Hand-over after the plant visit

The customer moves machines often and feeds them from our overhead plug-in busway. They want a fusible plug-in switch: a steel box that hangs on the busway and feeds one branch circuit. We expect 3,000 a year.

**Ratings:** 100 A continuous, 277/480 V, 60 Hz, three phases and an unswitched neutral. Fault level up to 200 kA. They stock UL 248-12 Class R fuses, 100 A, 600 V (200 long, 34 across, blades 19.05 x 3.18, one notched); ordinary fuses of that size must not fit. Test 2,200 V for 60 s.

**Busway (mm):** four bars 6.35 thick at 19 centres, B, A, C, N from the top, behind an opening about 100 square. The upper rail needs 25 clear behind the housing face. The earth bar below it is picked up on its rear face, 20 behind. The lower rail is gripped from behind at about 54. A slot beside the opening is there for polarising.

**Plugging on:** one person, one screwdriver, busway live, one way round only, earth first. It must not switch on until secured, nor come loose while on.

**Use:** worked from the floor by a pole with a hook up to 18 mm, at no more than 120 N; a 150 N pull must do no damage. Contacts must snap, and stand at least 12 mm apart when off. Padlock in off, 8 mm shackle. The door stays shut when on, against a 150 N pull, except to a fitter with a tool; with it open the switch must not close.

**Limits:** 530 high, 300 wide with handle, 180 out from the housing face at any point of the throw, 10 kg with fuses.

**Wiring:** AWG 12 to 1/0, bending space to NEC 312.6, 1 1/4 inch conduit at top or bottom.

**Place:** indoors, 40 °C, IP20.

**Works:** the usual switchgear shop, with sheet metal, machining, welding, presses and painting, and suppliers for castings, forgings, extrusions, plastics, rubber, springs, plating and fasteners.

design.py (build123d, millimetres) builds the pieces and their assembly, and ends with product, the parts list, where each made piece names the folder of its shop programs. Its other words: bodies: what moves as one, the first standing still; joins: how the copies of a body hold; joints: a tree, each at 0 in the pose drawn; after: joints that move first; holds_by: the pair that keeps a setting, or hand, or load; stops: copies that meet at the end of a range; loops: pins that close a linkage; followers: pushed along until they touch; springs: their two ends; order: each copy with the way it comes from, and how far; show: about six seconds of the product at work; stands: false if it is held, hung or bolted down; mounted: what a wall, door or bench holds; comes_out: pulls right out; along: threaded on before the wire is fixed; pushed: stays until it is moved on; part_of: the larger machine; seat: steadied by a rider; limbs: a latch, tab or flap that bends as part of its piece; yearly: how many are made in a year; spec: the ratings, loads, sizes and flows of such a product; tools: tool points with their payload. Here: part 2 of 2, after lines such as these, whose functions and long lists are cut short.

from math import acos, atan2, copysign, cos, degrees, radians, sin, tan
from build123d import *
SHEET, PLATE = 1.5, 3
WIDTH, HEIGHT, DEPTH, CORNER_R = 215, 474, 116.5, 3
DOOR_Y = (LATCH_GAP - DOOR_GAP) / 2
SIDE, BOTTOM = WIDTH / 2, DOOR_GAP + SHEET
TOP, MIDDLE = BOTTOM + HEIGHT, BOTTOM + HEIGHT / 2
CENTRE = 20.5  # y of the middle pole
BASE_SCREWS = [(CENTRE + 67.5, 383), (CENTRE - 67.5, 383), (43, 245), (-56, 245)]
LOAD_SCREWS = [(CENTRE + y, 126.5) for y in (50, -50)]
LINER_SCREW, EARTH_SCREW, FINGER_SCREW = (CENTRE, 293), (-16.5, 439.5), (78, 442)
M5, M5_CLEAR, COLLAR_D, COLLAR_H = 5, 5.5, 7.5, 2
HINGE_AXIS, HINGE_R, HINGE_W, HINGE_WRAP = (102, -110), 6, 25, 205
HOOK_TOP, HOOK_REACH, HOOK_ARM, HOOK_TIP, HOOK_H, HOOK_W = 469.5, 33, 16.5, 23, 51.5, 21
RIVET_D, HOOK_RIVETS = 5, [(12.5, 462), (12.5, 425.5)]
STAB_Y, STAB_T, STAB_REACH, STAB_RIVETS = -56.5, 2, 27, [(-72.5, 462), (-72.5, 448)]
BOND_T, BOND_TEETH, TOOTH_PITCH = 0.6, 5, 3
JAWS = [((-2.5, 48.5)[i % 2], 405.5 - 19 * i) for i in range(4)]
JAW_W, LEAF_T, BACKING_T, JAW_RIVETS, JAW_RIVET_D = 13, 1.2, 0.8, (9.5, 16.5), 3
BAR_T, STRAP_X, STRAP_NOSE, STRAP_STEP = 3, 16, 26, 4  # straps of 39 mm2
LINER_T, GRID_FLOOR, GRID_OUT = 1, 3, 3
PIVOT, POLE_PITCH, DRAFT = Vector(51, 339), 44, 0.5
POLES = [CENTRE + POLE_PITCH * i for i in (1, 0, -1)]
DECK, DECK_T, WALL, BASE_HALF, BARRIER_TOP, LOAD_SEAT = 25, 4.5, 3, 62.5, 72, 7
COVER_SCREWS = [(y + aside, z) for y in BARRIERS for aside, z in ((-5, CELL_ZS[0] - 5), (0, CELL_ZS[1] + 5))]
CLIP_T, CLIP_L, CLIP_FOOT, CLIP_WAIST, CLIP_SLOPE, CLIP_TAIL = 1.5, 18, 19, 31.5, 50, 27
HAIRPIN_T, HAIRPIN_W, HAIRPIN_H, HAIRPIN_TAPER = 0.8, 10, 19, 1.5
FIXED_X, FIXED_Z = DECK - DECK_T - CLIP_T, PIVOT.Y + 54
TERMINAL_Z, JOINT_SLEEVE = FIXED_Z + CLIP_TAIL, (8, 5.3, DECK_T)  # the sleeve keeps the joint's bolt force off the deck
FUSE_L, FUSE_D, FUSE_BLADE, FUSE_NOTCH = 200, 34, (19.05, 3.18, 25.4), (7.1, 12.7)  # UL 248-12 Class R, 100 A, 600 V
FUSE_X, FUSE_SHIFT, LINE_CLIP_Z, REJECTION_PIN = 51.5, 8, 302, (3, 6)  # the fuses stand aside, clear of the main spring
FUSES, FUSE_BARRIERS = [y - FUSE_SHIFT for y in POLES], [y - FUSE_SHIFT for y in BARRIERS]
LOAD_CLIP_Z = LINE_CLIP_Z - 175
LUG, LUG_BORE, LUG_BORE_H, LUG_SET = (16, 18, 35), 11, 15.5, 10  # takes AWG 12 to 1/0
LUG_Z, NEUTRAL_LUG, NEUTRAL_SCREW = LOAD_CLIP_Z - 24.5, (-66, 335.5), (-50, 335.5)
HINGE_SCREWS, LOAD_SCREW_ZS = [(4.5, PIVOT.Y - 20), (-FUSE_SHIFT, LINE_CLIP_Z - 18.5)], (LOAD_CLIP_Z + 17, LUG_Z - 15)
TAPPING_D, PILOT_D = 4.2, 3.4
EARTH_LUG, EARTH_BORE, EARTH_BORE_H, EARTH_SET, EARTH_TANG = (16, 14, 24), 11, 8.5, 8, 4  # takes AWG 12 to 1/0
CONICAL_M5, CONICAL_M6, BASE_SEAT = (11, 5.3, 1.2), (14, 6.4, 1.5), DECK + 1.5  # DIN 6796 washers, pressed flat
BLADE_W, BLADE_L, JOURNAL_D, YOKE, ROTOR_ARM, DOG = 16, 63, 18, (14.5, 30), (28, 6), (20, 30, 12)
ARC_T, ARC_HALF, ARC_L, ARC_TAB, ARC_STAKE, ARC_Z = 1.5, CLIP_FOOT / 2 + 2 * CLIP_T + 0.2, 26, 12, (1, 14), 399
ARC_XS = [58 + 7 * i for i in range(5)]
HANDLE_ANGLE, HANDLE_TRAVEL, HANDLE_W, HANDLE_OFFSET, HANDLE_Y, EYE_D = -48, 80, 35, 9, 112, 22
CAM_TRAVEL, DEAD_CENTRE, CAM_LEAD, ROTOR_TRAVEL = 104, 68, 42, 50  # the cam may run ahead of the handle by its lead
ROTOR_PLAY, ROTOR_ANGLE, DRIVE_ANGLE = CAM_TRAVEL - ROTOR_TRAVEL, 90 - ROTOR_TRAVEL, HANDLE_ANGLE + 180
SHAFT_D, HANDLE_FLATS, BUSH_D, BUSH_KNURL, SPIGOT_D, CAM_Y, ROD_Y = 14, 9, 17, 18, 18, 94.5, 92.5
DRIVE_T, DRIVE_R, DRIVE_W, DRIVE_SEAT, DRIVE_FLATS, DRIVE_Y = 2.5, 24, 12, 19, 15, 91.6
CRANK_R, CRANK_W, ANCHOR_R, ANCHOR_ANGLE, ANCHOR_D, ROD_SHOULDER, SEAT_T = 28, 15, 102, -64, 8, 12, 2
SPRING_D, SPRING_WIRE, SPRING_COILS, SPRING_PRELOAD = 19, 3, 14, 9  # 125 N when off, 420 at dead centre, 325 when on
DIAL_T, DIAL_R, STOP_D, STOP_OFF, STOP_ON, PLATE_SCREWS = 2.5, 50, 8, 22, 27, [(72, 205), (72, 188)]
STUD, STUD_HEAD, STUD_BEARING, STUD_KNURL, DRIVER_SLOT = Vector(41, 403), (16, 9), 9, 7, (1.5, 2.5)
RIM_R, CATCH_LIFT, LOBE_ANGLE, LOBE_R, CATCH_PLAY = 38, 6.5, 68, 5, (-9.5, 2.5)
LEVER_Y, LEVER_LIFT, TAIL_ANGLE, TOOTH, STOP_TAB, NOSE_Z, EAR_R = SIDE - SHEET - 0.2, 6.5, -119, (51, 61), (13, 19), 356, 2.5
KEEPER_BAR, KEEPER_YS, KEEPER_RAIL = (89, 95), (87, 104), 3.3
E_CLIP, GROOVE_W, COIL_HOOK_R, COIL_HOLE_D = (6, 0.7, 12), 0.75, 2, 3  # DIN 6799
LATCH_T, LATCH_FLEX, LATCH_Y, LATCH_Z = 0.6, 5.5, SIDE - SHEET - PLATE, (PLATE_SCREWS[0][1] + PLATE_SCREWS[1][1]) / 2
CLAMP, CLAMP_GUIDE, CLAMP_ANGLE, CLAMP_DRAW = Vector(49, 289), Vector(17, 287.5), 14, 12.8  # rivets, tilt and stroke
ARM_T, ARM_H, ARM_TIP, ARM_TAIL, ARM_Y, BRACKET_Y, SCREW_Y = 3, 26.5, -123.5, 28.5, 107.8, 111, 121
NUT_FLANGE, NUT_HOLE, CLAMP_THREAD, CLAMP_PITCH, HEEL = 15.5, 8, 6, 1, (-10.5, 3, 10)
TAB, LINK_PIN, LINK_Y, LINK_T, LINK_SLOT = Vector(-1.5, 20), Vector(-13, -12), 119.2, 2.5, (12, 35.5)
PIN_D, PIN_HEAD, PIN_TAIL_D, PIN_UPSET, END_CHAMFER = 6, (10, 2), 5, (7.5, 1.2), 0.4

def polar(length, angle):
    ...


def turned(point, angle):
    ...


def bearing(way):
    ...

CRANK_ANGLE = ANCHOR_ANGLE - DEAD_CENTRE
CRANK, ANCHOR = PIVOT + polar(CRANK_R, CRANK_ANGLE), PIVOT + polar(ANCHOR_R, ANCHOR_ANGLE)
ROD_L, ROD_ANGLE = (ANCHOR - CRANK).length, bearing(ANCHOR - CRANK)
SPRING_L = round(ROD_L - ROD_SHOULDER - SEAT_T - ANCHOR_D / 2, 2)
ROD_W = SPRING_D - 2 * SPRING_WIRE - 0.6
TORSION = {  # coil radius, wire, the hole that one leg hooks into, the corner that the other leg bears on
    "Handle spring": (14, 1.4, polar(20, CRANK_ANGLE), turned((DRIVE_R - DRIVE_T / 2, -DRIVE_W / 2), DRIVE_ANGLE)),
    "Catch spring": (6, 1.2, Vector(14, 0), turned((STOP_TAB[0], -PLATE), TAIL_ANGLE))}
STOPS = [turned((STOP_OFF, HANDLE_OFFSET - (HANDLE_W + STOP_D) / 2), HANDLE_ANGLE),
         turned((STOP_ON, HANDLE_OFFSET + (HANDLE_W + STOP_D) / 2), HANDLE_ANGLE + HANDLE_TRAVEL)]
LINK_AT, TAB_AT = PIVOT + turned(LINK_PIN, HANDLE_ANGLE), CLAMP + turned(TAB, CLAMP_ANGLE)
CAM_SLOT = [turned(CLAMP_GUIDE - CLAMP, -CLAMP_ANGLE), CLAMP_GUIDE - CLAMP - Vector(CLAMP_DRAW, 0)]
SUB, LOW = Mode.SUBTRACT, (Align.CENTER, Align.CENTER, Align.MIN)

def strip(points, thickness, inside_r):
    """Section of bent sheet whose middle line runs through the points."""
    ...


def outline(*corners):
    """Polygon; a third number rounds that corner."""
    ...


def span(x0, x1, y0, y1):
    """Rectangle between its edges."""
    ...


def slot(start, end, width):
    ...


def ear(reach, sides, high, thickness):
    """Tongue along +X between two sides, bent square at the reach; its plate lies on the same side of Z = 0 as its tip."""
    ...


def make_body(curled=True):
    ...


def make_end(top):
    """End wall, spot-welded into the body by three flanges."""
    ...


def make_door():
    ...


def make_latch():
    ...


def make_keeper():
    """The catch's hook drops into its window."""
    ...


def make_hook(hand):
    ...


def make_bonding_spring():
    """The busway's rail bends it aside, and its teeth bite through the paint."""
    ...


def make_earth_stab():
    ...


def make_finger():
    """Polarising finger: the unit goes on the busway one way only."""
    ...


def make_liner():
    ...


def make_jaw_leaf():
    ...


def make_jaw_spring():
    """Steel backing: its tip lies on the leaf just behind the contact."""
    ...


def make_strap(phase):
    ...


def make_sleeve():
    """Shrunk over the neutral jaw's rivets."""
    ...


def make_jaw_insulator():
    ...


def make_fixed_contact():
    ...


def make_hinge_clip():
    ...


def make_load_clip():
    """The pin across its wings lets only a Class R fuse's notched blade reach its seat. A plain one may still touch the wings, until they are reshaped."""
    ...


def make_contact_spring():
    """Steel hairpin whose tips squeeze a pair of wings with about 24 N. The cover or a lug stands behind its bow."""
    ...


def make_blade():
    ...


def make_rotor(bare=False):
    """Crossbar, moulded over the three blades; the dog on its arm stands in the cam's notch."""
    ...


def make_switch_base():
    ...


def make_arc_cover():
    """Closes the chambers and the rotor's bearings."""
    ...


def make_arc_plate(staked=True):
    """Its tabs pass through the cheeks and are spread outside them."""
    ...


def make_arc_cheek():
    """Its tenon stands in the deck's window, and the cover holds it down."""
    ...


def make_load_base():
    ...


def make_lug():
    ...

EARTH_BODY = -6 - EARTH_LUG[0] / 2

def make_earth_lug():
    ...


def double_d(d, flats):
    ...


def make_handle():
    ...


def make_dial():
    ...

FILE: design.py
def make_turned(steps, bore=0, grooves=()):
    """Round piece from (diameter, length) steps that follow each other along +Z, with grooves of (diameter, start, width)."""
    with BuildPart() as piece:
        z = 0
        for d, length in steps:
            with Locations((0, 0, z)):
                Cylinder(d / 2, length, align=LOW)
            z += length
        chamfer(piece.faces().sort_by(Axis.Z)[0].edges(), END_CHAMFER)
        if bore:
            Hole(bore / 2)
        for d, start, width in grooves:
            with Locations((0, 0, start)):
                add(make_tube(2 * d, d, width), mode=SUB)
    return piece.part


SHAFT = [(21, 1.2), (DRIVE_SEAT, DRIVE_T + 0.05), (SHAFT_D - 0.05, HANDLE_Y - DRIVE_Y - DRIVE_T + PLATE - 0.35)]
HANDLE_SEAT, SHAFT_TAP = PLATE - 0.3, 15
BUSH = [(SPIGOT_D, PLATE + 0.3), (24, 5.4), (BUSH_KNURL, PLATE), (BUSH_D, HANDLE_Y - 0.15 - SIDE + SHEET)]
STUD_Y = SIDE + 0.2 + STUD_HEAD[1]
STUD_STEPS = [STUD_HEAD, (STUD_BEARING, SIDE + 0.2 - CAM_Y - PLATE), (STUD_KNURL, PLATE)]
STUD_GROOVE = (E_CLIP[0], STUD_Y - LEVER_Y + PLATE + 0.15, GROOVE_W)
ANCHOR_PIN, STOP_PIN = [(ANCHOR_D, SIDE - SHEET - ROD_Y + SPRING_D / 2)], [(STOP_D, HANDLE_Y + PLATE - SIDE)]
ANCHOR_GROOVE = (E_CLIP[0], (SPRING_D - PLATE) / 2 - 0.15 - GROOVE_W, GROOVE_W)
CLAMP_SCREW = [(8, 9), (12, 3), (CLAMP_THREAD, 26)]  # slotted stem, thrust collar and thread
CLAMP_GROOVES = [(E_CLIP[0], CLAMP_SCREW[0][1] - ARM_T - 0.2 - GROOVE_W, GROOVE_W), (4.6, CLAMP_SCREW[0][1] + CLAMP_SCREW[1][1], 2)]
CLAMP_NUT = [(12, 5), (NUT_HOLE - 0.1, PLATE)]
PINS = {"Pivot rivet": (BRACKET_Y + PLATE + 0.2 - SIDE, SHEET + PLATE), "Guide rivet": (ARM_Y + ARM_T + 0.2 - SIDE, SHEET),
        "Link rivet": (LINK_Y + LINK_T + 0.2 - HANDLE_Y - PLATE, PLATE), "Crank rivet": (PLATE + 0.7, PLATE)}  # shoulder, grip


def pin_steps(name, upset=True):
    shoulder, grip = PINS[name]
    tail = [(PIN_TAIL_D, grip), PIN_UPSET] if upset else [(PIN_TAIL_D, round(grip + PIN_UPSET[1] * (PIN_UPSET[0] / PIN_TAIL_D) ** 2, 1))]
    return [PIN_HEAD, (PIN_D, shoulder), *tail]


def make_shaft():
    length = sum(step[1] for step in SHAFT)
    with BuildPart() as shaft:
        add(make_turned(SHAFT))
        for flats, start in ((DRIVE_FLATS, SHAFT[0][1]), (HANDLE_FLATS, length - HANDLE_SEAT)):
            with Locations(*[(0, s * (flats / 2 + 5), start) for s in (1, -1)]):
                Box(30, 10, length, align=LOW, mode=SUB)
        with Locations((0, 0, length)):
            Hole(3, SHAFT_TAP)
    return shaft.part


def make_slotted(steps, grooves, angles):
    with BuildPart() as piece:
        add(make_turned(steps, grooves=grooves))
        for angle in angles:
            Box(2 * steps[0][0], *DRIVER_SLOT, rotation=(0, 0, angle), align=LOW, mode=SUB)
    return piece.part


def make_stud():
    """A screwdriver in its head lifts the catch, so that the door can be opened with the switch on."""
    return make_slotted(STUD_STEPS, [STUD_GROOVE], (0, 90))


def make_clamp_screw():
    return make_slotted(CLAMP_SCREW, CLAMP_GROOVES, (0,))


def make_mechanism_plate():
    """Takes the main spring's thrust between bush and anchor, and backs the clamp's pivot; its ear stops the crank when on."""
    anchor, clamp, screws = ANCHOR - PIVOT, CLAMP - PIVOT, [Vector(p) - PIVOT for p in PLATE_SCREWS]
    reach, sides, on = CRANK_R + CRANK_W / 2 - PLATE / 2, (CRANK_W / 2, CRANK_W / 2 + 10), CRANK_ANGLE + CAM_TRAVEL
    with BuildPart() as plate:
        with BuildSketch():
            for start, end, width in (((0, 0), anchor, 30), ((0, 0), clamp, 22), (clamp, anchor, 22), (anchor, screws[0], 24), (*screws, 14)):
                add(slot(start, end, width))
            add(span(0, reach - 9, -15, sides[1]), rotation=on)
            for at, d in (((0, 0), BUSH_KNURL - 0.2), (anchor, ANCHOR_D + 0.2), (clamp, PIN_TAIL_D + 0.1), (screws[0], 4.5), (screws[1], 4.5)):
                with Locations(at):
                    Circle(d / 2, mode=SUB)
        extrude(amount=PLATE)
        add(ear(reach, sides, SIDE - SHEET - CAM_Y + 0.2, PLATE), rotation=(0, 0, on))
    return plate.part


def make_drive_lever():
    """Keyed to the shaft; its ear stands in the cam's window."""
    with BuildPart() as lever:
        with BuildSketch():
            Circle(14)
            add(double_d(DRIVE_SEAT + 0.2, DRIVE_FLATS + 0.2), mode=SUB)
        extrude(amount=-DRIVE_T)
        add(ear(DRIVE_R, (-DRIVE_W / 2, DRIVE_W / 2), DRIVE_Y - LEVER_Y + PLATE + 0.4, DRIVE_T))
    return lever.part


def make_cam():
    """Runs free on the bush and has play round the drive lever's ear and the rotor's dog, so that the spring parts and makes the contacts.
    It strikes the dog 18 degrees past dead centre. When off, its rim lifts the door catch and its step faces the interlock lever's tooth."""
    dog, half = DOG[2] / 2 + 0.1, DRIVE_W / 2
    with BuildPart() as cam:
        with BuildSketch():
            Circle(RIM_R)
            Polygon(*[turned((x, dog), ROTOR_ANGLE) for x in (0, DOG[1] + 2)], polar(50, 73), polar(60, 120), polar(50, 170), polar(16, 205),
                    align=None, mode=Mode.INTERSECT)
            Circle(16)
            add(outline((0, -dog), (0, -14), (DOG[1] - 3.5, -14), (DOG[1], -dog)), rotation=ROTOR_ANGLE - ROTOR_PLAY)
            add(span(0, CRANK_R + CRANK_W / 2, -CRANK_W / 2, CRANK_W / 2), rotation=CRANK_ANGLE)
            with Locations(Location(STUD - PIVOT, TAIL_ANGLE + LEVER_LIFT)):
                add(span(TOOTH[0] - 1.2, TOOTH[1] + 20, -20, 0), mode=SUB)
            with BuildSketch(mode=SUB):
                Polygon(*[turned((x, -half), DRIVE_ANGLE - CAM_LEAD) for x in (0, RIM_R)], *[turned((x, half), DRIVE_ANGLE) for x in (RIM_R, 0)], align=None)
                Circle(DRIVE_R + 2.8, mode=Mode.INTERSECT)
                Circle(DRIVE_R - 3.7, mode=SUB)
            offset(amount=0.5)  # rounds the inside corners for the quench
            offset(amount=-0.5)
            for at, d in (((0, 0), SPIGOT_D + 0.25), (CRANK - PIVOT, PIN_TAIL_D + 0.1), (TORSION["Handle spring"][2], COIL_HOLE_D)):
                with Locations(at):
                    Circle(d / 2, mode=SUB)
        extrude(amount=-PLATE)
    return cam.part


def make_guide_rod():
    """The end of its slot stops the mechanism when off."""
    half = ROD_W / 2
    with BuildPart() as rod:
        with BuildSketch():
            add(slot((0, 0), (ROD_L + 2, 0), ROD_W))
            add(outline((0, half), (ROD_SHOULDER - 4, SPRING_D / 2), (ROD_SHOULDER, SPRING_D / 2), (ROD_SHOULDER, -SPRING_D / 2),
                        (ROD_SHOULDER - 4, -SPRING_D / 2), (0, -half)))
            Circle(PIN_D / 2 + 0.1, mode=SUB)
            add(slot((ANCHOR_R - CRANK_R - 1, 0), (ROD_L - 0.1, 0), ANCHOR_D + 0.2), mode=SUB)
        extrude(amount=PLATE / 2, both=True)
    return rod.part


def make_spring_seat():
    """Rocks on the anchor pin; the rod and its clip pass through the slot."""
    with BuildPart() as seat:
        with BuildSketch():
            RectangleRounded(SPRING_D, SPRING_D, 6)
            Rectangle(PLATE + 0.3, ROD_W + 0.3, mode=SUB)
            Rectangle(PLATE + 2.2, ROD_W - 3, mode=SUB)
        extrude(amount=SEAT_T)
    return seat.part


def make_tube(outer, inner, length):
    with BuildPart() as tube:
        Cylinder(outer / 2, length, align=LOW)
        Hole(inner / 2)
    return tube.part


def make_door_catch():
    """Its spring drops the hook behind the keeper's bar as soon as the cam's rim leaves the lobe; its notch limits its swing."""
    hook, sweep_ends = KEEPER_BAR[1] + 1 - STUD.X, [TAIL_ANGLE - play for play in CATCH_PLAY]
    near, far = STOP_TAB[0] - 1, STOP_TAB[1] + 2
    with BuildPart() as catch:
        with BuildSketch():
            Circle(18)
            add(outline((0, PLATE), (hook, PLATE), (hook, -1.5), (hook + 1.5, -1.5), (hook + 13, 7), (hook + 13, 14, 3), (0, 14)), rotation=CATCH_LIFT)
            add(slot((0, 0), PIVOT + polar(RIM_R + LOBE_R, LOBE_ANGLE) - STUD, 2 * LOBE_R))
            Polygon(*[turned((x, -PLATE), sweep_ends[1]) for x in (near, far)], *[turned((x, 0), sweep_ends[0]) for x in (far, near)], align=None, mode=SUB)
            Circle(STUD_KNURL / 2 - 0.1, mode=SUB)
            with Locations(TORSION["Catch spring"][2]):
                Circle(COIL_HOLE_D / 2, mode=SUB)
        extrude(amount=PLATE)
    return catch.part


def make_interlock_lever():
    """The shut door presses its nose. With the door open its tooth falls into the cam's step, and the switch cannot close."""
    nose = turned((DEPTH - 6 - STUD.X, NOSE_Z - STUD.Y), -TAIL_ANGLE)
    with BuildPart() as lever:
        with BuildSketch():
            Circle(10)
            add(span(0, TOOTH[1], EAR_R, EAR_R + 12))
            add(slot((0, 0), nose, 12))
            Circle(STUD_BEARING / 2 + 0.1, mode=SUB)
        extrude(amount=PLATE)
        for sides in (TOOTH, STOP_TAB):
            add(ear(PLATE / 2, sides, LEVER_Y - CAM_Y, PLATE), rotation=(0, 0, -90))
    return lever.part


def torsion_path(name):
    """The hook's knee and the two ends of a coil of two turns, which runs clockwise from the hooked leg; its wrap, and the free leg."""
    r, wire, hole, corner = TORSION[name]
    start, end = bearing(hole) - degrees(acos(r / hole.length)), bearing(corner) + degrees(acos((r + wire / 2) / corner.length))
    wrap, lift = 720 + (start - end + 180) % 360 - 180, Vector(0, 0, -0.3 - wire / 2)
    first, last = polar(r, start) + lift, polar(r, end) + lift - Vector(0, 0, (wire + 0.1) * wrap / 360)
    return hole - polar(0.3, start + 90) + lift, first, last, wrap, polar(corner.length, end - 90)


def make_torsion_spring(name):
    (r, wire, *_), (knee, first, last, _, free_leg) = TORSION[name], torsion_path(name)
    with BuildPart() as spring:
        with Locations((0, 0, last.Z - wire / 2)):
            add(make_tube(2 * r + wire, 2 * r - wire, first.Z - last.Z + wire))
        for points in ([last, last + free_leg], [first, knee, (knee.X, knee.Y, PLATE)]):
            with BuildLine() as path:
                leg = FilletPolyline(*points, radius=COIL_HOOK_R) if len(points) > 2 else Line(*points)
            with BuildSketch(Plane(leg @ 0, z_dir=leg % 0)):
                Circle(wire / 2 - 0.01)
            sweep(path=path.wire())
    return spring.part


def make_clamp_arm():
    mid, half, r, tip = ARM_T / 2, ARM_H / 2, EAR_R, -17
    screw, bend = ARM_Y - SCREW_Y, ARM_T + r
    with BuildPart() as arm:
        with BuildSketch(Plane.XZ):
            add(strip([(ARM_TIP + mid, tip), (ARM_TIP + mid, -mid), (ARM_TAIL + mid, -mid), (ARM_TAIL + mid, screw - 8)], ARM_T, r))
        extrude(amount=half, both=True)
        fillet(arm.edges().filter_by(Axis.X).group_by(Axis.Z)[0], 7)
        with BuildSketch():  # relief for the lower flange's bend
            add(span(ARM_TIP + bend, ARM_TAIL - r, -half, bend - half))
        extrude(amount=-ARM_T, mode=SUB)
        with BuildSketch(Plane.YZ.offset(ARM_TIP + bend + ARM_T)):
            add(strip([(0, -mid), (mid - half, -mid), (mid - half, -14.5)], ARM_T, r))
        extrude(amount=ARM_TAIL - r - ARM_TIP - bend - 2 * ARM_T)
        with BuildSketch(Plane.YZ.offset(ARM_TIP)):  # the tip that takes the rail
            add(outline((0, -bend), (31, -bend, 1.5), (31, tip, 1.5), (0, tip)))
        extrude(amount=ARM_T)
        with BuildSketch():
            add(outline((-97, half), (-86, half), (-87.5, 26, 1), (-91.5, 26, 1)))
        extrude(amount=-ARM_T)
        with BuildSketch():
            add(slot((-0.1, 0), (0.1 - CLAMP_DRAW, 0), PIN_D + 0.2))
            add(slot(*CAM_SLOT, PIN_D + 0.2))
        extrude(amount=-ARM_T, mode=SUB)
        with Locations(Plane.YZ.offset(ARM_TAIL + mid).shift_origin((ARM_TAIL + mid, 0, screw))):
            Cylinder(CLAMP_SCREW[0][0] / 2 + 0.15, ARM_T, mode=SUB)
    return arm.part


def make_nut_bracket():
    """With the switch on, the link meets the screw or the heel before the clamp has slackened by 2.5."""
    mid, screw, (low, high) = PLATE / 2, BRACKET_Y - SCREW_Y, (-7, 12)
    neck, left = (BRACKET_Y - LINK_Y + 0.4, BRACKET_Y - LINK_Y - LINK_T - 0.4), HEEL[0] + PLATE + EAR_R
    with BuildPart() as bracket:
        add(ear(NUT_FLANGE, (low, high), screw - 8, PLATE))
        fillet(bracket.edges().filter_by(Axis.X).group_by(Axis.Z)[0], 6)
        with BuildSketch():
            add(outline((-7, low, 3), (8, low), (8, high), (left + 9, high), (left, high), (left, HEEL[1] - 2), (-7, HEEL[1] - 2)))
        extrude(amount=-PLATE)
        add(ear(-HEEL[0] - mid, (-HEEL[2], -HEEL[1]), screw - 2, PLATE), rotation=(0, 0, 180))  # heel
        add(ear(TAB.Y, (-left - 9, -left), neck[0], PLATE), rotation=(0, 0, 90))
        with BuildSketch(Plane.XZ.offset(-TAB.Y)), Locations((TAB.X, 0)):  # T head that keeps the link
            add(span(-2.5, 2.5, *neck))
            add(outline((-7, neck[1]), (7, neck[1]), (7, neck[1] - 5, 2.5), (-7, neck[1] - 5, 2.5)))
        extrude(amount=mid, both=True)
        Hole(PIN_D / 2 + 0.1)
        with Locations(Plane.YZ.offset(NUT_FLANGE).shift_origin((NUT_FLANGE, 0, screw))):
            Cylinder(NUT_HOLE / 2, PLATE, mode=SUB)
    return bracket.part


def make_link():
    """Until the clamp is within 2 of tight its screw stands in this link's way, and the switch cannot close."""
    end = LINK_SLOT[1] + 6.5
    with BuildPart() as link:
        with BuildSketch():
            Circle(6.5)
            add(outline((0, 6.5), (0, -6.5), (6, -8.5, 3), (14, -6.5), (end, -6.5, 1.5), (end, 3.5, 1), (end - 4.5, 5.8), (end - 9, 9.5, 3), (22, 6.5)))
            Circle(PIN_D / 2 + 0.1, mode=SUB)
            add(slot((LINK_SLOT[0], 0), (LINK_SLOT[1], 0), PIN_D + 0.2), mode=SUB)
        extrude(amount=-LINK_T)
    return link.part


# ---- Bought parts

def make_screw(d, length, head, high):
    with BuildPart() as screw:
        Cylinder(head / 2, high, align=LOW)
        fillet(screw.edges().group_by(Axis.Z)[-1], high / 2)
        with Locations((0, 0, -length)):
            Cylinder(d / 2, length, align=LOW)
        with Locations((0, 0, high / 2)):
            for angle in (0, 90):
                Box(head / 2, d / 5, high, rotation=(0, 0, angle), align=LOW, mode=SUB)
    return screw.part


def make_set_screw(d, length):
    with BuildPart() as screw:
        with BuildSketch():
            Circle(d / 2)
        extrude(amount=-length)
        with BuildSketch():
            RegularPolygon(d / 4, 6, major_radius=False)
        extrude(amount=-0.4 * length, mode=SUB)
    return screw.part


def make_nut(d, flats, high):
    with BuildPart() as nut:
        with BuildSketch():
            RegularPolygon(flats / 2, 6, major_radius=False)
            Circle(d / 2, mode=SUB)
        extrude(amount=high)
    return nut.part


def make_rivet(d, grip):
    r, high = 0.875 * d, 0.6 * d
    with BuildPart() as rivet:
        with BuildSketch(Plane.XZ):
            with BuildLine():
                Polyline((r, 0), (d / 2, 0), (d / 2, -grip), (r, -grip))
                TangentArc((0, high), (r, 0), tangent=(1, 0))
                TangentArc((0, -grip - high), (r, -grip), tangent=(1, 0))
                Line((0, high), (0, -grip - high))
            make_face()
        revolve(axis=Axis.Z)
    return rivet.part


def make_e_clip(groove, thickness, outer):
    with BuildPart() as clip:
        add(make_tube(outer, groove, thickness))
        with Locations((-outer / 2, 0)):
            Box(outer, 0.82 * groove, thickness, align=LOW, mode=SUB)
    return clip.part


def make_fuse():
    body, cap = FUSE_L - 2 * FUSE_BLADE[2], 22
    with BuildPart() as fuse:
        Box(*FUSE_BLADE[:2], FUSE_L)
        with Locations(((FUSE_NOTCH[1] - FUSE_BLADE[0]) / 2, 0, (FUSE_BLADE[2] - FUSE_L) / 2)):
            Box(FUSE_NOTCH[1], FUSE_D, FUSE_NOTCH[0], mode=SUB)
        Cylinder(FUSE_D / 2 - 1, body)
        with Locations((0, 0, (body - cap) / 2), (0, 0, (cap - body) / 2)):
            Cylinder(FUSE_D / 2, cap)
    return fuse.part


# ---- Assembly

def back(y=0, z=0, x=0, angle=0):
    return Plane.YZ.location * Location((y, z, x), angle)


def behind(y, z, x):
    return back(y, z, x) * Rot(180, 0, 0)


def side(at, y, angle=0):
    return Plane.XZ.location * Location((Vector(at).X, Vector(at).Y, -y), angle)


def outward(at, y, angle=0):
    return side(at, y, angle) * Rot(180, 0, 0)


def on_jaw(y, z, face):
    return Plane((0, y, z + face * BAR_T / 2), x_dir=(-1, 0, 0), z_dir=(0, face or 1, 0)).location


def pin_place(name, at, seat):
    """Shoulder rivet with its head outward and its shoulder on the face at y = seat."""
    return side(at, seat + PINS[name][0] + PIN_HEAD[1])


INSIDE, JAW_GRIP = SIDE - SHEET, BAR_T + 2 * (LEAF_T + BACKING_T)
ROD_PLACE, SCREW_PLACE = side(CRANK, ROD_Y, ROD_ANGLE), side(CLAMP, SCREW_Y, CLAMP_ANGLE)
SPRING_PLACE = ROD_PLACE * Pos(ROD_SHOULDER, 0) * Rot(0, 90, 0)
STEM_PLACE = SCREW_PLACE * Pos(ARM_TAIL + CLAMP_SCREW[0][1] - 0.05, 0) * Rot(0, -90, 0)
LINK_ANGLE = bearing(TAB_AT - LINK_AT)

if __name__ == "__main__":
    leaf, backing, hairpin, lug = make_jaw_leaf(), make_jaw_spring(), make_contact_spring(), make_lug()
    fixed, hinge_clip, load_clip, blade = make_fixed_contact(), make_hinge_clip(), make_load_clip(), make_blade()
    arc_plate, cheek, fuse, conical = make_arc_plate(), make_arc_cheek(), make_fuse(), make_tube(*CONICAL_M5)
    m5 = {length: make_screw(M5, length, 9.5, 3.7) for length in (8, 10, 12, 16, 30)}
    tapping, set_screw, nut = make_screw(TAPPING_D, 13, 8, 3.5), make_set_screw(LUG_SET, 20), make_nut(M5, 8, 4.7)
    jaw_rivet, on_washer, e_clip = make_rivet(JAW_RIVET_D, JAW_GRIP), Pos(Z=CONICAL_M5[2]), make_e_clip(*E_CLIP)
    lug_places = [*[back(y, LUG_Z, DECK + CLIP_T) for y in FUSES], back(*NEUTRAL_LUG, STRAP_X + BAR_T)]
    line_seats, lug_seats = [back(y, TERMINAL_Z, DECK) for y in POLES], [behind(y, LUG_Z, DECK) for y in FUSES]
    short_seats, earth_seat = [behind(*NEUTRAL_LUG, STRAP_X), *[back(*p, LOAD_SEAT) for p in LOAD_SCREWS]], back(*EARTH_SCREW, SHEET + EARTH_TANG)
    wings = [(POLES, FIXED_Z, FIXED_X, 0), (POLES, PIVOT.Y, DECK, 180), (FUSES, LINE_CLIP_Z, DECK, 0), (FUSES, LOAD_CLIP_Z, DECK, 180)]
    assembly = Compound(children=[
        back() * make_body(),  # Body-1
        Pos(0, 0, TOP) * make_end(True),  # Top end-1
        Pos(0, 0, BOTTOM) * Rot(180, 0, 0) * make_end(False),  # Bottom end-1
        back(DOOR_Y, MIDDLE, DEPTH) * make_door(),  # Door-1
        Pos(DEPTH, 0, STUD.Y) * make_keeper(),  # Keeper-1
        side((PLATE_SCREWS[0][0], LATCH_Z), LATCH_Y) * make_latch(),  # Door latch-1
        Pos(0, SIDE, HOOK_TOP) * make_hook(1),  # Left hook-1
        Pos(0, -SIDE - BOND_T, HOOK_TOP) * make_hook(-1),  # Right hook-1
        Pos(0, -SIDE, HOOK_TOP) * make_bonding_spring(),  # Bonding spring-1
        back(STAB_Y, HOOK_TOP) * make_earth_stab(),  # Earth stab-1
        *[outward(p, SIDE + PLATE) * make_rivet(RIVET_D, PLATE + SHEET) for p in HOOK_RIVETS],  # Left hook rivet
        *[side(p, -SIDE - BOND_T - PLATE) * make_rivet(RIVET_D, PLATE + BOND_T + SHEET) for p in HOOK_RIVETS],  # Right hook rivet
        *[behind(*p, -STAB_T) * make_rivet(RIVET_D, STAB_T + SHEET) for p in STAB_RIVETS],  # Stab rivet
        back(*FINGER_SCREW, SHEET) * make_finger(),  # Polarising finger-1
        back(x=SHEET) * make_liner(),  # Window barrier-1
        back(*LINER_SCREW, SHEET + LINER_T) * make_tube(10, 5.3, 1),  # Washer M5-1
        *[back(*p, x) * m5[8] for p, x in ((FINGER_SCREW, SHEET + PLATE), (LINER_SCREW, SHEET + LINER_T + 1))],  # Screw M5x8
        back(*EARTH_SCREW, SHEET, -90) * make_earth_lug(),  # Earth lug-1
        back(EARTH_SCREW[0], EARTH_SCREW[1] - EARTH_BODY, SHEET + EARTH_BORE_H + EARTH_BORE / 2 + 16) * make_set_screw(EARTH_SET, 16),  # Set screw M8-1
        earth_seat * on_washer * m5[10],  # Screw M5x10-1
        back() * make_switch_base(),  # Switch base-1
        *[back(*p, BASE_SEAT) * m5[30] for p in BASE_SCREWS],  # Screw M5x30
        back() * make_jaw_insulator(),  # Jaw insulator-1
        back() * make_strap("A"),  # Line strap A-1
        back() * make_strap("B"),  # Line strap B-1
        back() * make_strap("C"),  # Line strap C-1
        back() * make_strap("N"),  # Neutral strap-1
        *[on_jaw(*p, face) * leaf for p in JAWS for face in (1, -1)],  # Jaw leaf
        *[on_jaw(*p, face) * backing for p in JAWS for face in (1, -1)],  # Jaw spring
        *[Pos(-x, y, z + JAW_GRIP / 2) * jaw_rivet for y, z in JAWS for x in JAW_RIVETS],  # Jaw rivet
        on_jaw(*JAWS[3], 0) * make_sleeve(),  # Shrink sleeve-1
        *[back(y, FIXED_Z, FIXED_X) * fixed for y in POLES],  # Fixed contact
        *[back(y, PIVOT.Y, DECK) * hinge_clip for y in POLES],  # Hinge clip
        *[back(y, LOAD_CLIP_Z, DECK) * load_clip for y in FUSES],  # Load clip
        *[side((FUSE_X, LOAD_CLIP_Z), y + REJECTION_PIN[1] / 2) * make_turned([REJECTION_PIN]) for y in FUSES],  # Rejection pin
        *[back(y, z, x + HAIRPIN_H, angle) * hairpin for ys, z, x, angle in wings for y in ys],  # Contact spring
        *[seat * conical for seat in (*line_seats, *lug_seats, *short_seats, earth_seat)],  # Spring washer M5
        *[behind(y, TERMINAL_Z, STRAP_X) * m5[16] for y in POLES],  # Screw M5x16
        *[seat * Pos(Z=-DECK_T) * make_tube(*JOINT_SLEEVE) for seat in line_seats],  # Joint sleeve
        *[seat * on_washer * nut for seat in line_seats],  # Nut M5
        *[back(pole + y, z, DECK + CLIP_T) * tapping for pole in POLES for y, z in HINGE_SCREWS],  # Tapping screw
        *[place * tapping for place in (behind(*NEUTRAL_SCREW, STRAP_X), *[back(*p, PIVOT.X + 3) for p in COVER_SCREWS])],  # Tapping screw
        *[back(y, z, DECK + CLIP_T) * tapping for y in FUSES for z in LOAD_SCREW_ZS],  # Tapping screw
        side(PIVOT, CENTRE, ROTOR_ANGLE) * make_rotor(),  # Rotor-1
        *[side(PIVOT, y, ROTOR_ANGLE) * blade for y in POLES],  # Blade
        *[back(y, ARC_Z, x) * arc_plate for y in POLES for x in ARC_XS],  # Arc plate
        *[side((0, FIXED_Z), y + s * (ARC_HALF + ARC_T / 2)) * cheek for y in POLES for s in (1, -1)],  # Arc cheek
        back() * make_arc_cover(),  # Arc cover-1
        back() * make_load_base(),  # Load base-1
        *[place * lug for place in lug_places],  # Lug
        *[place * Pos(Z=LUG_BORE_H + LUG_BORE / 2 + 20) * set_screw for place in lug_places],  # Set screw M10
        *[seat * on_washer * m5[12] for seat in (*lug_seats, *short_seats)],  # Screw M5x12
        *[Pos(FUSE_X, y, (LINE_CLIP_Z + LOAD_CLIP_Z) / 2) * fuse for y in FUSES],  # Fuse
        side(PIVOT, SIDE) * make_dial(),  # Dial plate-1
        *[side(PIVOT + stop, HANDLE_Y + PLATE) * make_turned(STOP_PIN) for stop in STOPS],  # Stop pin
        side(PIVOT, INSIDE) * make_mechanism_plate(),  # Mechanism plate-1
        outward(ANCHOR, ROD_Y - SPRING_D / 2) * make_turned(ANCHOR_PIN, grooves=[ANCHOR_GROOVE]),  # Anchor pin-1
        outward(PIVOT, INSIDE - PLATE - BUSH[0][1] - BUSH[1][1]) * make_turned(BUSH, SHAFT_D + 0.05),  # Bush-1
        *[outward(p, SIDE) * make_screw(4, 12, 8, 3.1) for p in PLATE_SCREWS],  # Screw M4x12
        *[side(p, LATCH_Y - LATCH_T) * make_nut(4, 7, 5) for p in PLATE_SCREWS],  # Lock nut M4
        outward(PIVOT, DRIVE_Y - SHAFT[0][1], HANDLE_ANGLE) * make_shaft(),  # Shaft-1
        side(PIVOT, DRIVE_Y, DRIVE_ANGLE) * make_drive_lever(),  # Drive lever-1
        side(PIVOT, CAM_Y + PLATE) * make_torsion_spring("Handle spring"),  # Handle spring-1
        side(PIVOT, HANDLE_Y, HANDLE_ANGLE) * make_handle(),  # Handle-1
        outward(PIVOT, HANDLE_Y + PLATE) * make_tube(*CONICAL_M6),  # Spring washer M6-1
        outward(PIVOT, HANDLE_Y + PLATE + CONICAL_M6[2]) * make_screw(6, 12, 12, 4.6),  # Screw M6x12-1
        side(PIVOT, CAM_Y) * make_cam(),  # Cam-1
        outward(CRANK, CAM_Y - PINS["Crank rivet"][0] - PIN_HEAD[1]) * make_turned(pin_steps("Crank rivet")),  # Crank rivet-1
        ROD_PLACE * make_guide_rod(),  # Guide rod-1
        SPRING_PLACE * make_tube(SPRING_D, SPRING_D - 2 * SPRING_WIRE, SPRING_L),  # Main spring-1
        SPRING_PLACE * Pos(Z=SPRING_L) * make_spring_seat(),  # Spring seat-1
        side(STUD, STUD_Y, 55) * make_stud(),  # Release stud-1
        side(STUD, LEVER_Y, TAIL_ANGLE) * make_interlock_lever(),  # Interlock lever-1
        side(STUD, CAM_Y + PLATE) * make_door_catch(),  # Door catch-1
        side(STUD, CAM_Y + PLATE) * make_torsion_spring("Catch spring"),  # Catch spring-1
        side(STUD, STUD_Y - STUD_GROOVE[1]) * e_clip,  # E-clip-1
        side(ANCHOR, ROD_Y - PLATE / 2 - 0.15, ROD_ANGLE) * e_clip,  # E-clip-2
        STEM_PLACE * Pos(Z=CLAMP_GROOVES[0][1]) * e_clip,  # E-clip-3
        side(CLAMP, ARM_Y, CLAMP_ANGLE) * make_clamp_arm(),  # Clamp arm-1
        side(CLAMP, BRACKET_Y, CLAMP_ANGLE) * make_nut_bracket(),  # Nut bracket-1
        STEM_PLACE * make_clamp_screw(),  # Clamp screw-1
        SCREW_PLACE * Pos(NUT_FLANGE + PLATE / 2 + CLAMP_NUT[0][1], 0) * Rot(0, -90, 0) * make_turned(CLAMP_NUT, CLAMP_THREAD),  # Clamp nut-1
        pin_place("Pivot rivet", CLAMP, SIDE) * make_turned(pin_steps("Pivot rivet")),  # Pivot rivet-1
        pin_place("Guide rivet", CLAMP_GUIDE, SIDE) * make_turned(pin_steps("Guide rivet")),  # Guide rivet-1
        pin_place("Link rivet", LINK_AT, HANDLE_Y + PLATE) * make_turned(pin_steps("Link rivet")),  # Link rivet-1
        outward(LINK_AT, HANDLE_Y + PLATE) * make_tube(10, 6.2, 4),  # Spacer-1
        side(LINK_AT, LINK_Y, LINK_ANGLE) * make_link(),  # Link-1
    ])


def xyz(at, y=0):
    return [at.X, y, at.Y]


def copies(name, numbers):
    return [f"{name}-{n}" for n in numbers]


def put(names, way, travel=40, **more):
    return {"put": [names] if isinstance(names, str) else names, "from": way, "travel": travel, **more}


def group(name, first, *steps):
    return {"group": name, "steps": [{"put": [first] if isinstance(first, str) else first}, *steps]}


def hinge(name, on, at, travel, axis=(0, -1, 0), **more):
    return {"name": name, "type": "hinge", "on": on, "moves": name, "at": at, "axis": axis, "range": travel, **more}


FRONT, REAR, LEFT, RIGHT, UP, DOWN = [1, 0, 0], [-1, 0, 0], [0, 1, 0], [0, -1, 0], [0, 0, 1], [0, 0, -1]

ALONG_ARM, ALONG_ROD, TIGHT = xyz(polar(1, CLAMP_ANGLE)), xyz(polar(1, ROD_ANGLE)), round(360 * CLAMP_DRAW / CLAMP_PITCH)
TAIL_AT, ARM_BACK = xyz(CLAMP + polar(ARM_TAIL, CLAMP_ANGLE), SCREW_Y), xyz(polar(-1, CLAMP_ANGLE))
LAST_LEAD, TRIP = CAM_TRAVEL - CAM_LEAD, 3  # the handle takes the cam back from there; the spring trips so far past dead centre
GREY, ZINC, YELLOW, SILVER, BLACK = "#6d706a paint", "zinc steel", "#b39a5e zinc steel", "#c9bda2 silver", "#17181b plastic"
MADE = [
    ("steel DC01", GREY, ["Body", "Top end", "Bottom end", "Door", "Keeper", "Dial plate"]),
    ("steel DC01", ZINC, ["Polarising finger", "Arc plate"]),
    ("structural steel S355", GREY, ["Left hook", "Right hook", "Earth stab", "Clamp arm", "Stop pin"]),
    ("structural steel S355", ZINC, ["Handle", "Mechanism plate", "Anchor pin", "Door catch", "Nut bracket", "Clamp nut", "Link",
                                     "Drive lever", "Spring seat", "Interlock lever"]),
    ("case-hardening steel 16MnCr5", ZINC, ["Cam", "Guide rod"]),
    ("alloy steel 42CrMo4", ZINC, ["Shaft", "Clamp screw"]),
    ("cold-heading steel C10C", ZINC, list(PINS)),
    ("free-cutting steel 11SMnPb30", YELLOW, ["Release stud"]),
    ("brass C360", "brass", ["Bush"]),
    ("spring steel", GREY, ["Bonding spring"]),
    ("spring steel", ZINC, ["Jaw spring", "Door latch", "Contact spring", "Catch spring", "Handle spring", "Main spring"]),
    ("copper ETP", SILVER, ["Line strap A", "Line strap B", "Line strap C", "Neutral strap", "Blade"]),
    ("copper CuCr1Zr", SILVER, ["Jaw leaf", "Fixed contact", "Hinge clip", "Load clip"]),
    ("aluminium 6061-T6", "tin", ["Lug", "Earth lug"]),
    ("BMC", BLACK, ["Switch base", "Load base", "Jaw insulator", "Rotor"]),
    ("PBT-GF30 V0", BLACK, ["Arc cover"]),
    ("vulcanised fibre", "#a85f48 plastic", ["Window barrier", "Arc cheek"])]
BOUGHT = {  # machine screws are of class 8.8; the M5x8 and M5x30 have a locking patch
    **{f"Screw {size}": f"ISO7045 {size}" for size in ("M4x12", "M5x8", "M5x10", "M5x12", "M5x16", "M5x30", "M6x12")},
    "Tapping screw": "TAPPING 4.2x13", "Set screw M8": "ISO4026 M8x16", "Set screw M10": "ISO4026 M10x20",
    "Lock nut M4": "ISO10511 M4", "Nut M5": "ISO4032 M5", "Rejection pin": "ISO2338 3x6",
    "Washer M5": "ISO7089 M5", "E-clip": "DIN6799 6", "Jaw rivet": "RIVET 3x7"}
PIECES = {
    **{name: {"folder": name.lower().replace(" ", "_"), "material": material, "finish": finish} for material, finish, names in MADE for name in names},
    **{name: {"bought": size} for name, size in BOUGHT.items()},
    **{f"{name} rivet": {"bought": f"RIVET 5x{grip}", "finish": GREY} for name, grip in (("Left hook", 4.5), ("Right hook", 5.1), ("Stab", 3.5))},
    **{f"Spring washer {size}": {"bought": f"conical washer DIN 6796 {size}", "material": "spring steel", "finish": ZINC, "grams": grams}
       for size, grams in (("M5", 0.7), ("M6", 1.4))},
    "Fuse": {"bought": "Class R fuse 100 A 600 V 200 kA", "material": "copper", "finish": "#c9b58c plastic", "grams": 260},  # also fibre and sand
    **{name: {"bought": f"spacer sleeve {size}", "material": "mild steel S235", "finish": ZINC, "grams": grams}
       for name, size, grams in (("Spacer", "10 x 6.2 x 4", 2), ("Joint sleeve", "8 x 5.3 x 4.5", 1))},
    "Shrink sleeve": {"bought": "heat-shrink sleeve 19 mm 600 V", "material": "LDPE", "finish": BLACK, "grams": 1, "flexible": True}}
for name in ("Body", "Arc plate", *PINS):  # the hinge tabs are curled once the door hangs on them
    PIECES[name]["set"] = True
for name in ("Bonding spring", "Jaw spring", "Door latch", "Contact spring"):
    PIECES[name]["flexible"] = True

UPPER, LOWER = range(1, 9, 2), range(2, 9, 2)
product = {
    "name": "Fusible busway plug-in switch, 100 A",
    "yearly": 3000,
    "pieces": PIECES,
    "bodies": {
        "box": ["Body-1"], "door": ["Door-1", "Keeper-1"],
        "handle": ["Handle-1", "Shaft-1", "Drive lever-1", "Screw M6x12-1", "Spring washer M6-1", "Link rivet-1", "Spacer-1"], "link": ["Link-1"],
        "cam": ["Cam-1", "Crank rivet-1", "Handle spring-1"], "rod": ["Guide rod-1", "Main spring-1"], "seat": ["Spring seat-1"],
        "rotor": ["Rotor-1", *copies("Blade", (1, 2, 3))],
        "catch": ["Door catch-1", "Release stud-1", "E-clip-1", "Catch spring-1"], "interlock": ["Interlock lever-1"],
        "bracket": ["Nut bracket-1", "Clamp nut-1"], "arm": ["Clamp arm-1"], "clamp": ["Clamp screw-1", "E-clip-3"],
        **{f"fuse {n}": [f"Fuse-{n}"] for n in (1, 2, 3)}},
    "joins": [
        *[[name, "Body-1", "weld"] for name in ("Top end-1", "Bottom end-1", "Dial plate-1")], ["Keeper-1", "Door-1", "weld"],  # spot welds
        ["Anchor pin-1", "Mechanism plate-1", "weld"], *[[pin, "Dial plate-1", "weld"] for pin in copies("Stop pin", (1, 2))],  # plug welds
        ["Clamp nut-1", "Nut bracket-1", "weld"],
        ["Bush-1", "Mechanism plate-1", "press"], ["Release stud-1", "Door catch-1", "press"],
        ["Pivot rivet-1", "Mechanism plate-1", "stake"], ["Guide rivet-1", "Body-1", "stake"],
        ["Link rivet-1", "Handle-1", "stake"], ["Crank rivet-1", "Cam-1", "stake"],
        *[[blade, "Rotor-1", "overmould"] for blade in copies("Blade", (1, 2, 3))],
        *[[f"Arc plate-{n + 1}", f"Arc cheek-{n // 5 * 2 + s}", "stake"] for n in range(15) for s in (1, 2)],
        *[[f"Contact spring-{3 * i + n}", f"{clip}-{n}", "clamp"] for i, clip in enumerate(("Fixed contact", "Hinge clip", "Hinge clip", "Load clip")) for n in (1, 2, 3)],
        ["Shrink sleeve-1", "Neutral strap-1", "press"]],  # shrunk on by heat
    "joints": [
        hinge("door", "box", [*HINGE_AXIS, MIDDLE], [0, 180], DOWN, after={"latch": LATCH_FLEX}, holds_by="hand", slack=True),
        hinge("handle", "box", xyz(PIVOT, HANDLE_Y), [0, HANDLE_TRAVEL], after={"clamp": TIGHT, "cam": 0}, holds_by=["Handle spring-1", "Drive lever-1"]),
        # The cam turns on the bush; its joint is its lead over the handle
        hinge("cam", "handle", xyz(PIVOT, CAM_Y), [0, CAM_LEAD], after={"clamp": TIGHT, "handle": LAST_LEAD}),
        hinge("rotor", "box", xyz(PIVOT, CENTRE), [-2, ROTOR_TRAVEL + 1.5]),
        hinge("rod", "cam", xyz(CRANK, ROD_Y), [-132, 0]),
        {"name": "seat", "type": "slide", "on": "rod", "moves": "seat", "at": xyz(ANCHOR, ROD_Y), "axis": ALONG_ROD, "range": [ANCHOR_R - CRANK_R - ROD_L, 0]},
        hinge("catch", "box", xyz(STUD, CAM_Y), [-CATCH_LIFT, CATCH_PLAY[1]]),
        hinge("interlock", "box", xyz(STUD, LEVER_Y), [0, LEVER_LIFT]),
        hinge("link", "handle", xyz(LINK_AT, LINK_Y), [-92, 9]),
        hinge("bracket", "box", xyz(CLAMP, BRACKET_Y), [-CLAMP_ANGLE, 0]),
        {"name": "arm", "type": "slide", "on": "bracket", "moves": "arm", "at": xyz(CLAMP, ARM_Y), "axis": ALONG_ARM, "range": [0, CLAMP_DRAW]},
        hinge("clamp", "bracket", TAIL_AT, [0, TIGHT], ARM_BACK, type="screw", pitch=-CLAMP_PITCH, after={"handle": 0, "cam": 0}, holds_by=["Clamp screw-1", "Clamp nut-1"]),
        *[{"name": f"fuse {n}", "type": "slide", "on": "box", "moves": f"fuse {n}", "at": [FUSE_X, y, LINE_CLIP_Z], "axis": FRONT, "range": [0, 40],
           "comes_out": True, "after": {"latch": LATCH_FLEX, "door": 110}, "holds_by": [f"Load clip-{n}", f"Fuse-{n}"]} for n, y in enumerate(FUSES, 1)]],
    "limbs": [{"name": "latch", "of": "Door latch-1", "box": [[7, -20, -1], [70, 20, 10]], "at": [PLATE_SCREWS[0][0] + 7, LATCH_Y, LATCH_Z], "axis": DOWN, "range": [0, LATCH_FLEX]}],
    "loops": [
        {"type": "slot", "between": ["rod", "box"], "at": xyz(ANCHOR, ROD_Y), "axis": RIGHT, "along": ALONG_ROD},
        {"between": ["clamp", "arm"], "at": TAIL_AT, "axis": ALONG_ARM},
        # The link also bars the handle while the clamp is slack, and the screw while the switch is on
        {"type": "slot", "between": ["link", "bracket"], "at": xyz(TAB_AT, LINK_Y), "axis": RIGHT, "along": xyz(polar(1, LINK_ANGLE))},
        {"type": "slot", "between": ["arm", "box"], "at": xyz(CLAMP_GUIDE, ARM_Y), "axis": RIGHT,
         "along": xyz(turned(CAM_SLOT[1] - CAM_SLOT[0], CLAMP_ANGLE).normalized())}],
    "followers": [
        {"joint": "rotor", "between": ["Rotor-1", "Cam-1"], "pushed": True},
        {"joint": "seat", "between": ["Spring seat-1", "Anchor pin-1"], "toward": 1},
        {"joint": "catch", "between": ["Door catch-1", "Cam-1"], "toward": -1},
        {"joint": "interlock", "between": ["Interlock lever-1", "Door-1"], "toward": 1}],
    "stops": [
        {"joint": "door", "at": 0, "between": ["Door-1", "Body-1"]},
        {"joint": "handle", "at": 0, "between": ["Guide rod-1", "Anchor pin-1"]},
        *[{"joint": "handle", "at": at, "between": ["Handle-1", f"Stop pin-{n}"]} for n, at in ((1, 0), (2, HANDLE_TRAVEL))],
        *[{"joint": "cam", "at": at, "between": ["Cam-1", "Drive lever-1"]} for at in (0, CAM_LEAD)],
        {"joint": "cam", "at": CAM_LEAD, "between": ["Cam-1", "Mechanism plate-1"]},
        *[{"joint": "clamp", "at": at, "between": ["Clamp arm-1", "Pivot rivet-1"]} for at in (0, TIGHT)]],
    "springs": [
        {"copy": "Main spring-1", "from": ["rod", xyz(CRANK + polar(ROD_SHOULDER, ROD_ANGLE), ROD_Y)],
         "to": ["seat", xyz(CRANK + polar(ROD_SHOULDER + SPRING_L, ROD_ANGLE), ROD_Y)]},
        # The handle spring urges the handle toward on as far as the cam lets it: with a welded pole it stands at 50 degrees
        *[{"copy": f"{name}-1", "from": [hooked, xyz(at + TORSION[name][2], CAM_Y + PLATE / 2)],
           "to": [pushed, xyz(at + TORSION[name][3], CAM_Y + PLATE - torsion_path(name)[2].Z)]}
          for name, at, hooked, pushed in (("Handle spring", PIVOT, "cam", "handle"), ("Catch spring", STUD, "catch", "interlock"))]],
    "order": [
        {"put": ["Body-1"]}, put(["Top end-1", "Bottom end-1"], FRONT, 125),
        group("dial", "Dial plate-1", put(copies("Stop pin", (1, 2)), LEFT)), put("@dial", LEFT),
        put("Bonding spring-1", REAR, 60), put("Right hook-1", RIGHT), put("Left hook-1", LEFT), put("Earth stab-1", REAR),
        put(copies("Left hook rivet", (1, 2)), LEFT), put(copies("Right hook rivet", (1, 2)), RIGHT), put(copies("Stab rivet", (1, 2)), REAR),
        put("Polarising finger-1", FRONT, 150), put(["Window barrier-1", "Earth lug-1"], FRONT, 125),
        put(["Washer M5-1", "Spring washer M5-10"], FRONT, 125),
        put([*copies("Screw M5x8", (1, 2)), "Screw M5x10-1", "Set screw M8-1"], FRONT, 130),
        put("Release stud-1", LEFT), put("Interlock lever-1", RIGHT), put("E-clip-1", FRONT, 90), put("Catch spring-1", RIGHT), put("Door catch-1", RIGHT),
        group("mechanism", "Mechanism plate-1", put("Anchor pin-1", RIGHT), put("Bush-1", RIGHT), put("Handle spring-1", RIGHT),
              group("toggle", "Guide rod-1", put("Main spring-1", ALONG_ROD, 100), put("Spring seat-1", ALONG_ROD), put("Cam-1", LEFT), put("Crank rivet-1", RIGHT)),
              put("@toggle", RIGHT), put("E-clip-2", ALONG_ROD), put("Drive lever-1", RIGHT), put("Shaft-1", RIGHT)),
        {"put": ["@mechanism"], "path": [[0, -12, 0], [125, 0, 0]]},
        put("Door latch-1", FRONT, 70), put(copies("Screw M4x12", (1, 2)), LEFT), put(copies("Lock nut M4", (1, 2)), RIGHT, 20),
        group("handle and clamp", "Nut bracket-1", put("Clamp nut-1", ALONG_ARM), put("Pivot rivet-1", LEFT), put("Clamp screw-1", ALONG_ARM, 50),
              put("Link-1", LEFT, turn={"at": xyz(TAB_AT, LINK_Y), "axis": RIGHT, "angle": CLAMP_ANGLE - 180 - LINK_ANGLE},
                  path=[xyz(polar(12, CLAMP_ANGLE + 180)), [0, 30, 0]]),
              {"put": ["Clamp arm-1"], "path": [xyz(polar(12, CLAMP_ANGLE)), [0, -40, 0]]}, put("E-clip-3", LEFT),
              put("Spacer-1", RIGHT), put("Handle-1", xyz(polar(1, 75)), 60), put("Link rivet-1", LEFT)),
        put("@handle and clamp", LEFT),  # the screw is wound back off the pivot rivet's head while that is set
        put(["Guide rivet-1", "Spring washer M6-1"], LEFT), put("Screw M6x12-1", LEFT),
        group("switch", "Switch base-1", put(copies("Fixed contact", (1, 2, 3)), REAR, 60), put(copies("Hinge clip", (1, 2, 3)), FRONT, 60),
              put(copies("Tapping screw", range(1, 7)), FRONT, 70), put(copies("Contact spring", (4, 5, 6)), DOWN, 19),
              put(copies("Contact spring", (1, 2, 3, 7, 8, 9)), UP, 19),
              put(["Line strap A-1", "Line strap B-1", "Line strap C-1", "Neutral strap-1"], REAR), put("Lug-4", FRONT, 60),
              put("Spring washer M5-7", REAR, 50), put(copies("Joint sleeve", (1, 2, 3)), FRONT, 60), put(copies("Spring washer M5", (1, 2, 3)), FRONT, 60),
              put([*copies("Screw M5x16", (1, 2, 3)), "Screw M5x12-4", "Tapping screw-7"], REAR, 60),
              put([*copies("Nut M5", (1, 2, 3)), "Set screw M10-4"], FRONT, 60), put("Jaw insulator-1", REAR, 50),
              put(copies("Jaw leaf", range(1, 9)), REAR), put(copies("Jaw spring", UPPER), UP, 12), put(copies("Jaw spring", LOWER), DOWN, 12),
              put(copies("Jaw rivet", range(1, 9)), UP, 12), put("Shrink sleeve-1", REAR, 60)),
        put("@switch", FRONT, 170), put(copies("Screw M5x30", range(1, 5)), FRONT, 130),
        group("rotor", copies("Blade", (1, 2, 3)), put("Rotor-1", FRONT)), put("@rotor", FRONT, 90),  # joined in the mould
        *[step for n in range(3) for step in (
            group(f"chute {n + 1}", f"Arc cheek-{2 * n + 1}", put(copies("Arc plate", range(5 * n + 1, 5 * n + 6)), RIGHT), put(f"Arc cheek-{2 * n + 2}", RIGHT)),
            put(f"@chute {n + 1}", FRONT, 100))],
        put("Arc cover-1", FRONT, 80), put(copies("Tapping screw", range(8, 12)), FRONT, 90),
        put("Load base-1", FRONT, 125), put(copies("Spring washer M5", (8, 9)), FRONT, 130), put(copies("Screw M5x12", (5, 6)), FRONT, 130),
        *[step for n in (1, 2, 3) for step in (
            group(f"load terminal {n}", f"Load clip-{n}", put(f"Rejection pin-{n}", LEFT), put(f"Contact spring-{9 + n}", DOWN, 70), put(f"Lug-{n}", FRONT, 60),
                  put(f"Spring washer M5-{3 + n}", REAR), put(f"Screw M5x12-{n}", REAR), put(f"Set screw M10-{n}", FRONT)),
            put(f"@load terminal {n}", FRONT, 125))],
        put(copies("Tapping screw", range(12, 18)), FRONT, 125),
        put(copies("Fuse", (1, 2, 3)), FRONT, 100),
        group("door", "Door-1", put("Keeper-1", REAR)), put("@door", FRONT)],
    "show": [
        {"move": {"clamp": TIGHT, "handle": 0, "cam": 0}, "seconds": 1.2, "steady": True},
        *[{"move": {"clamp": TIGHT, "handle": handle, "cam": cam - handle}, "seconds": seconds} for handle, cam, seconds in (
            (DEAD_CENTRE + TRIP, DEAD_CENTRE + TRIP, 0.8), (DEAD_CENTRE + TRIP, CAM_TRAVEL, 0.3), (HANDLE_TRAVEL, CAM_TRAVEL, 0.3), (LAST_LEAD, CAM_TRAVEL, 0.3),
            (DEAD_CENTRE - TRIP - CAM_LEAD, DEAD_CENTRE - TRIP, 0.6), (DEAD_CENTRE - TRIP - CAM_LEAD, DEAD_CENTRE - TRIP - CAM_LEAD, 0.3), (0, 0, 0.2))],
        {"move": {"latch": LATCH_FLEX}, "seconds": 0.3}, {"move": {"door": 110}, "seconds": 1.3}, {"move": {"fuse 2": 40}, "seconds": 0.7}],
    "stands": False, "mounted": ["Left hook-1", "Right hook-1"], "part_of": "plug-in busway",
    "spec": {
        # 200 kA is the Class R fuses' figure; the load clips must be reshaped before they reject all others
        "volts": 480, "amps": 100, "hz": 60, "ka": 200, "watts_lost": 42, "cooling": "AN", "ip": 20,  # IP as installed
        "size": [None, 266, 480], "grams": 8600,  # with fuses
        "mates": [["Jaw leaf-1", "busway plug-in bars 6.35"], ["Left hook-1", "busway rail"], ["Earth stab-1", "busway earth bar"],
                  ["Load clip-1", "Class R clips 100 A 600 V"], ["Top end-1", "conduit hole 1 1/4 inch"], ["Lug-1", "cable AWG 12 to 1/0"]],
        "swap": {"pull": FRONT, "grip": "Body-1", "release": "clamp", "live": True, "tools": True},
        "work": [{"drive": "handle", "by": "hand", "out": "rotor", "travel": HANDLE_TRAVEL - ROTOR_PLAY},
                 {"drive": "cam", "by": "hand", "out": "rotor", "travel": CAM_LEAD, "newtons": 2400},
                 {"drive": "clamp", "by": "hand", "out": "arm", "travel": CLAMP_DRAW, "newtons": 400}],
        "loads": [{"joint": "handle", "newtons": 150}]}}
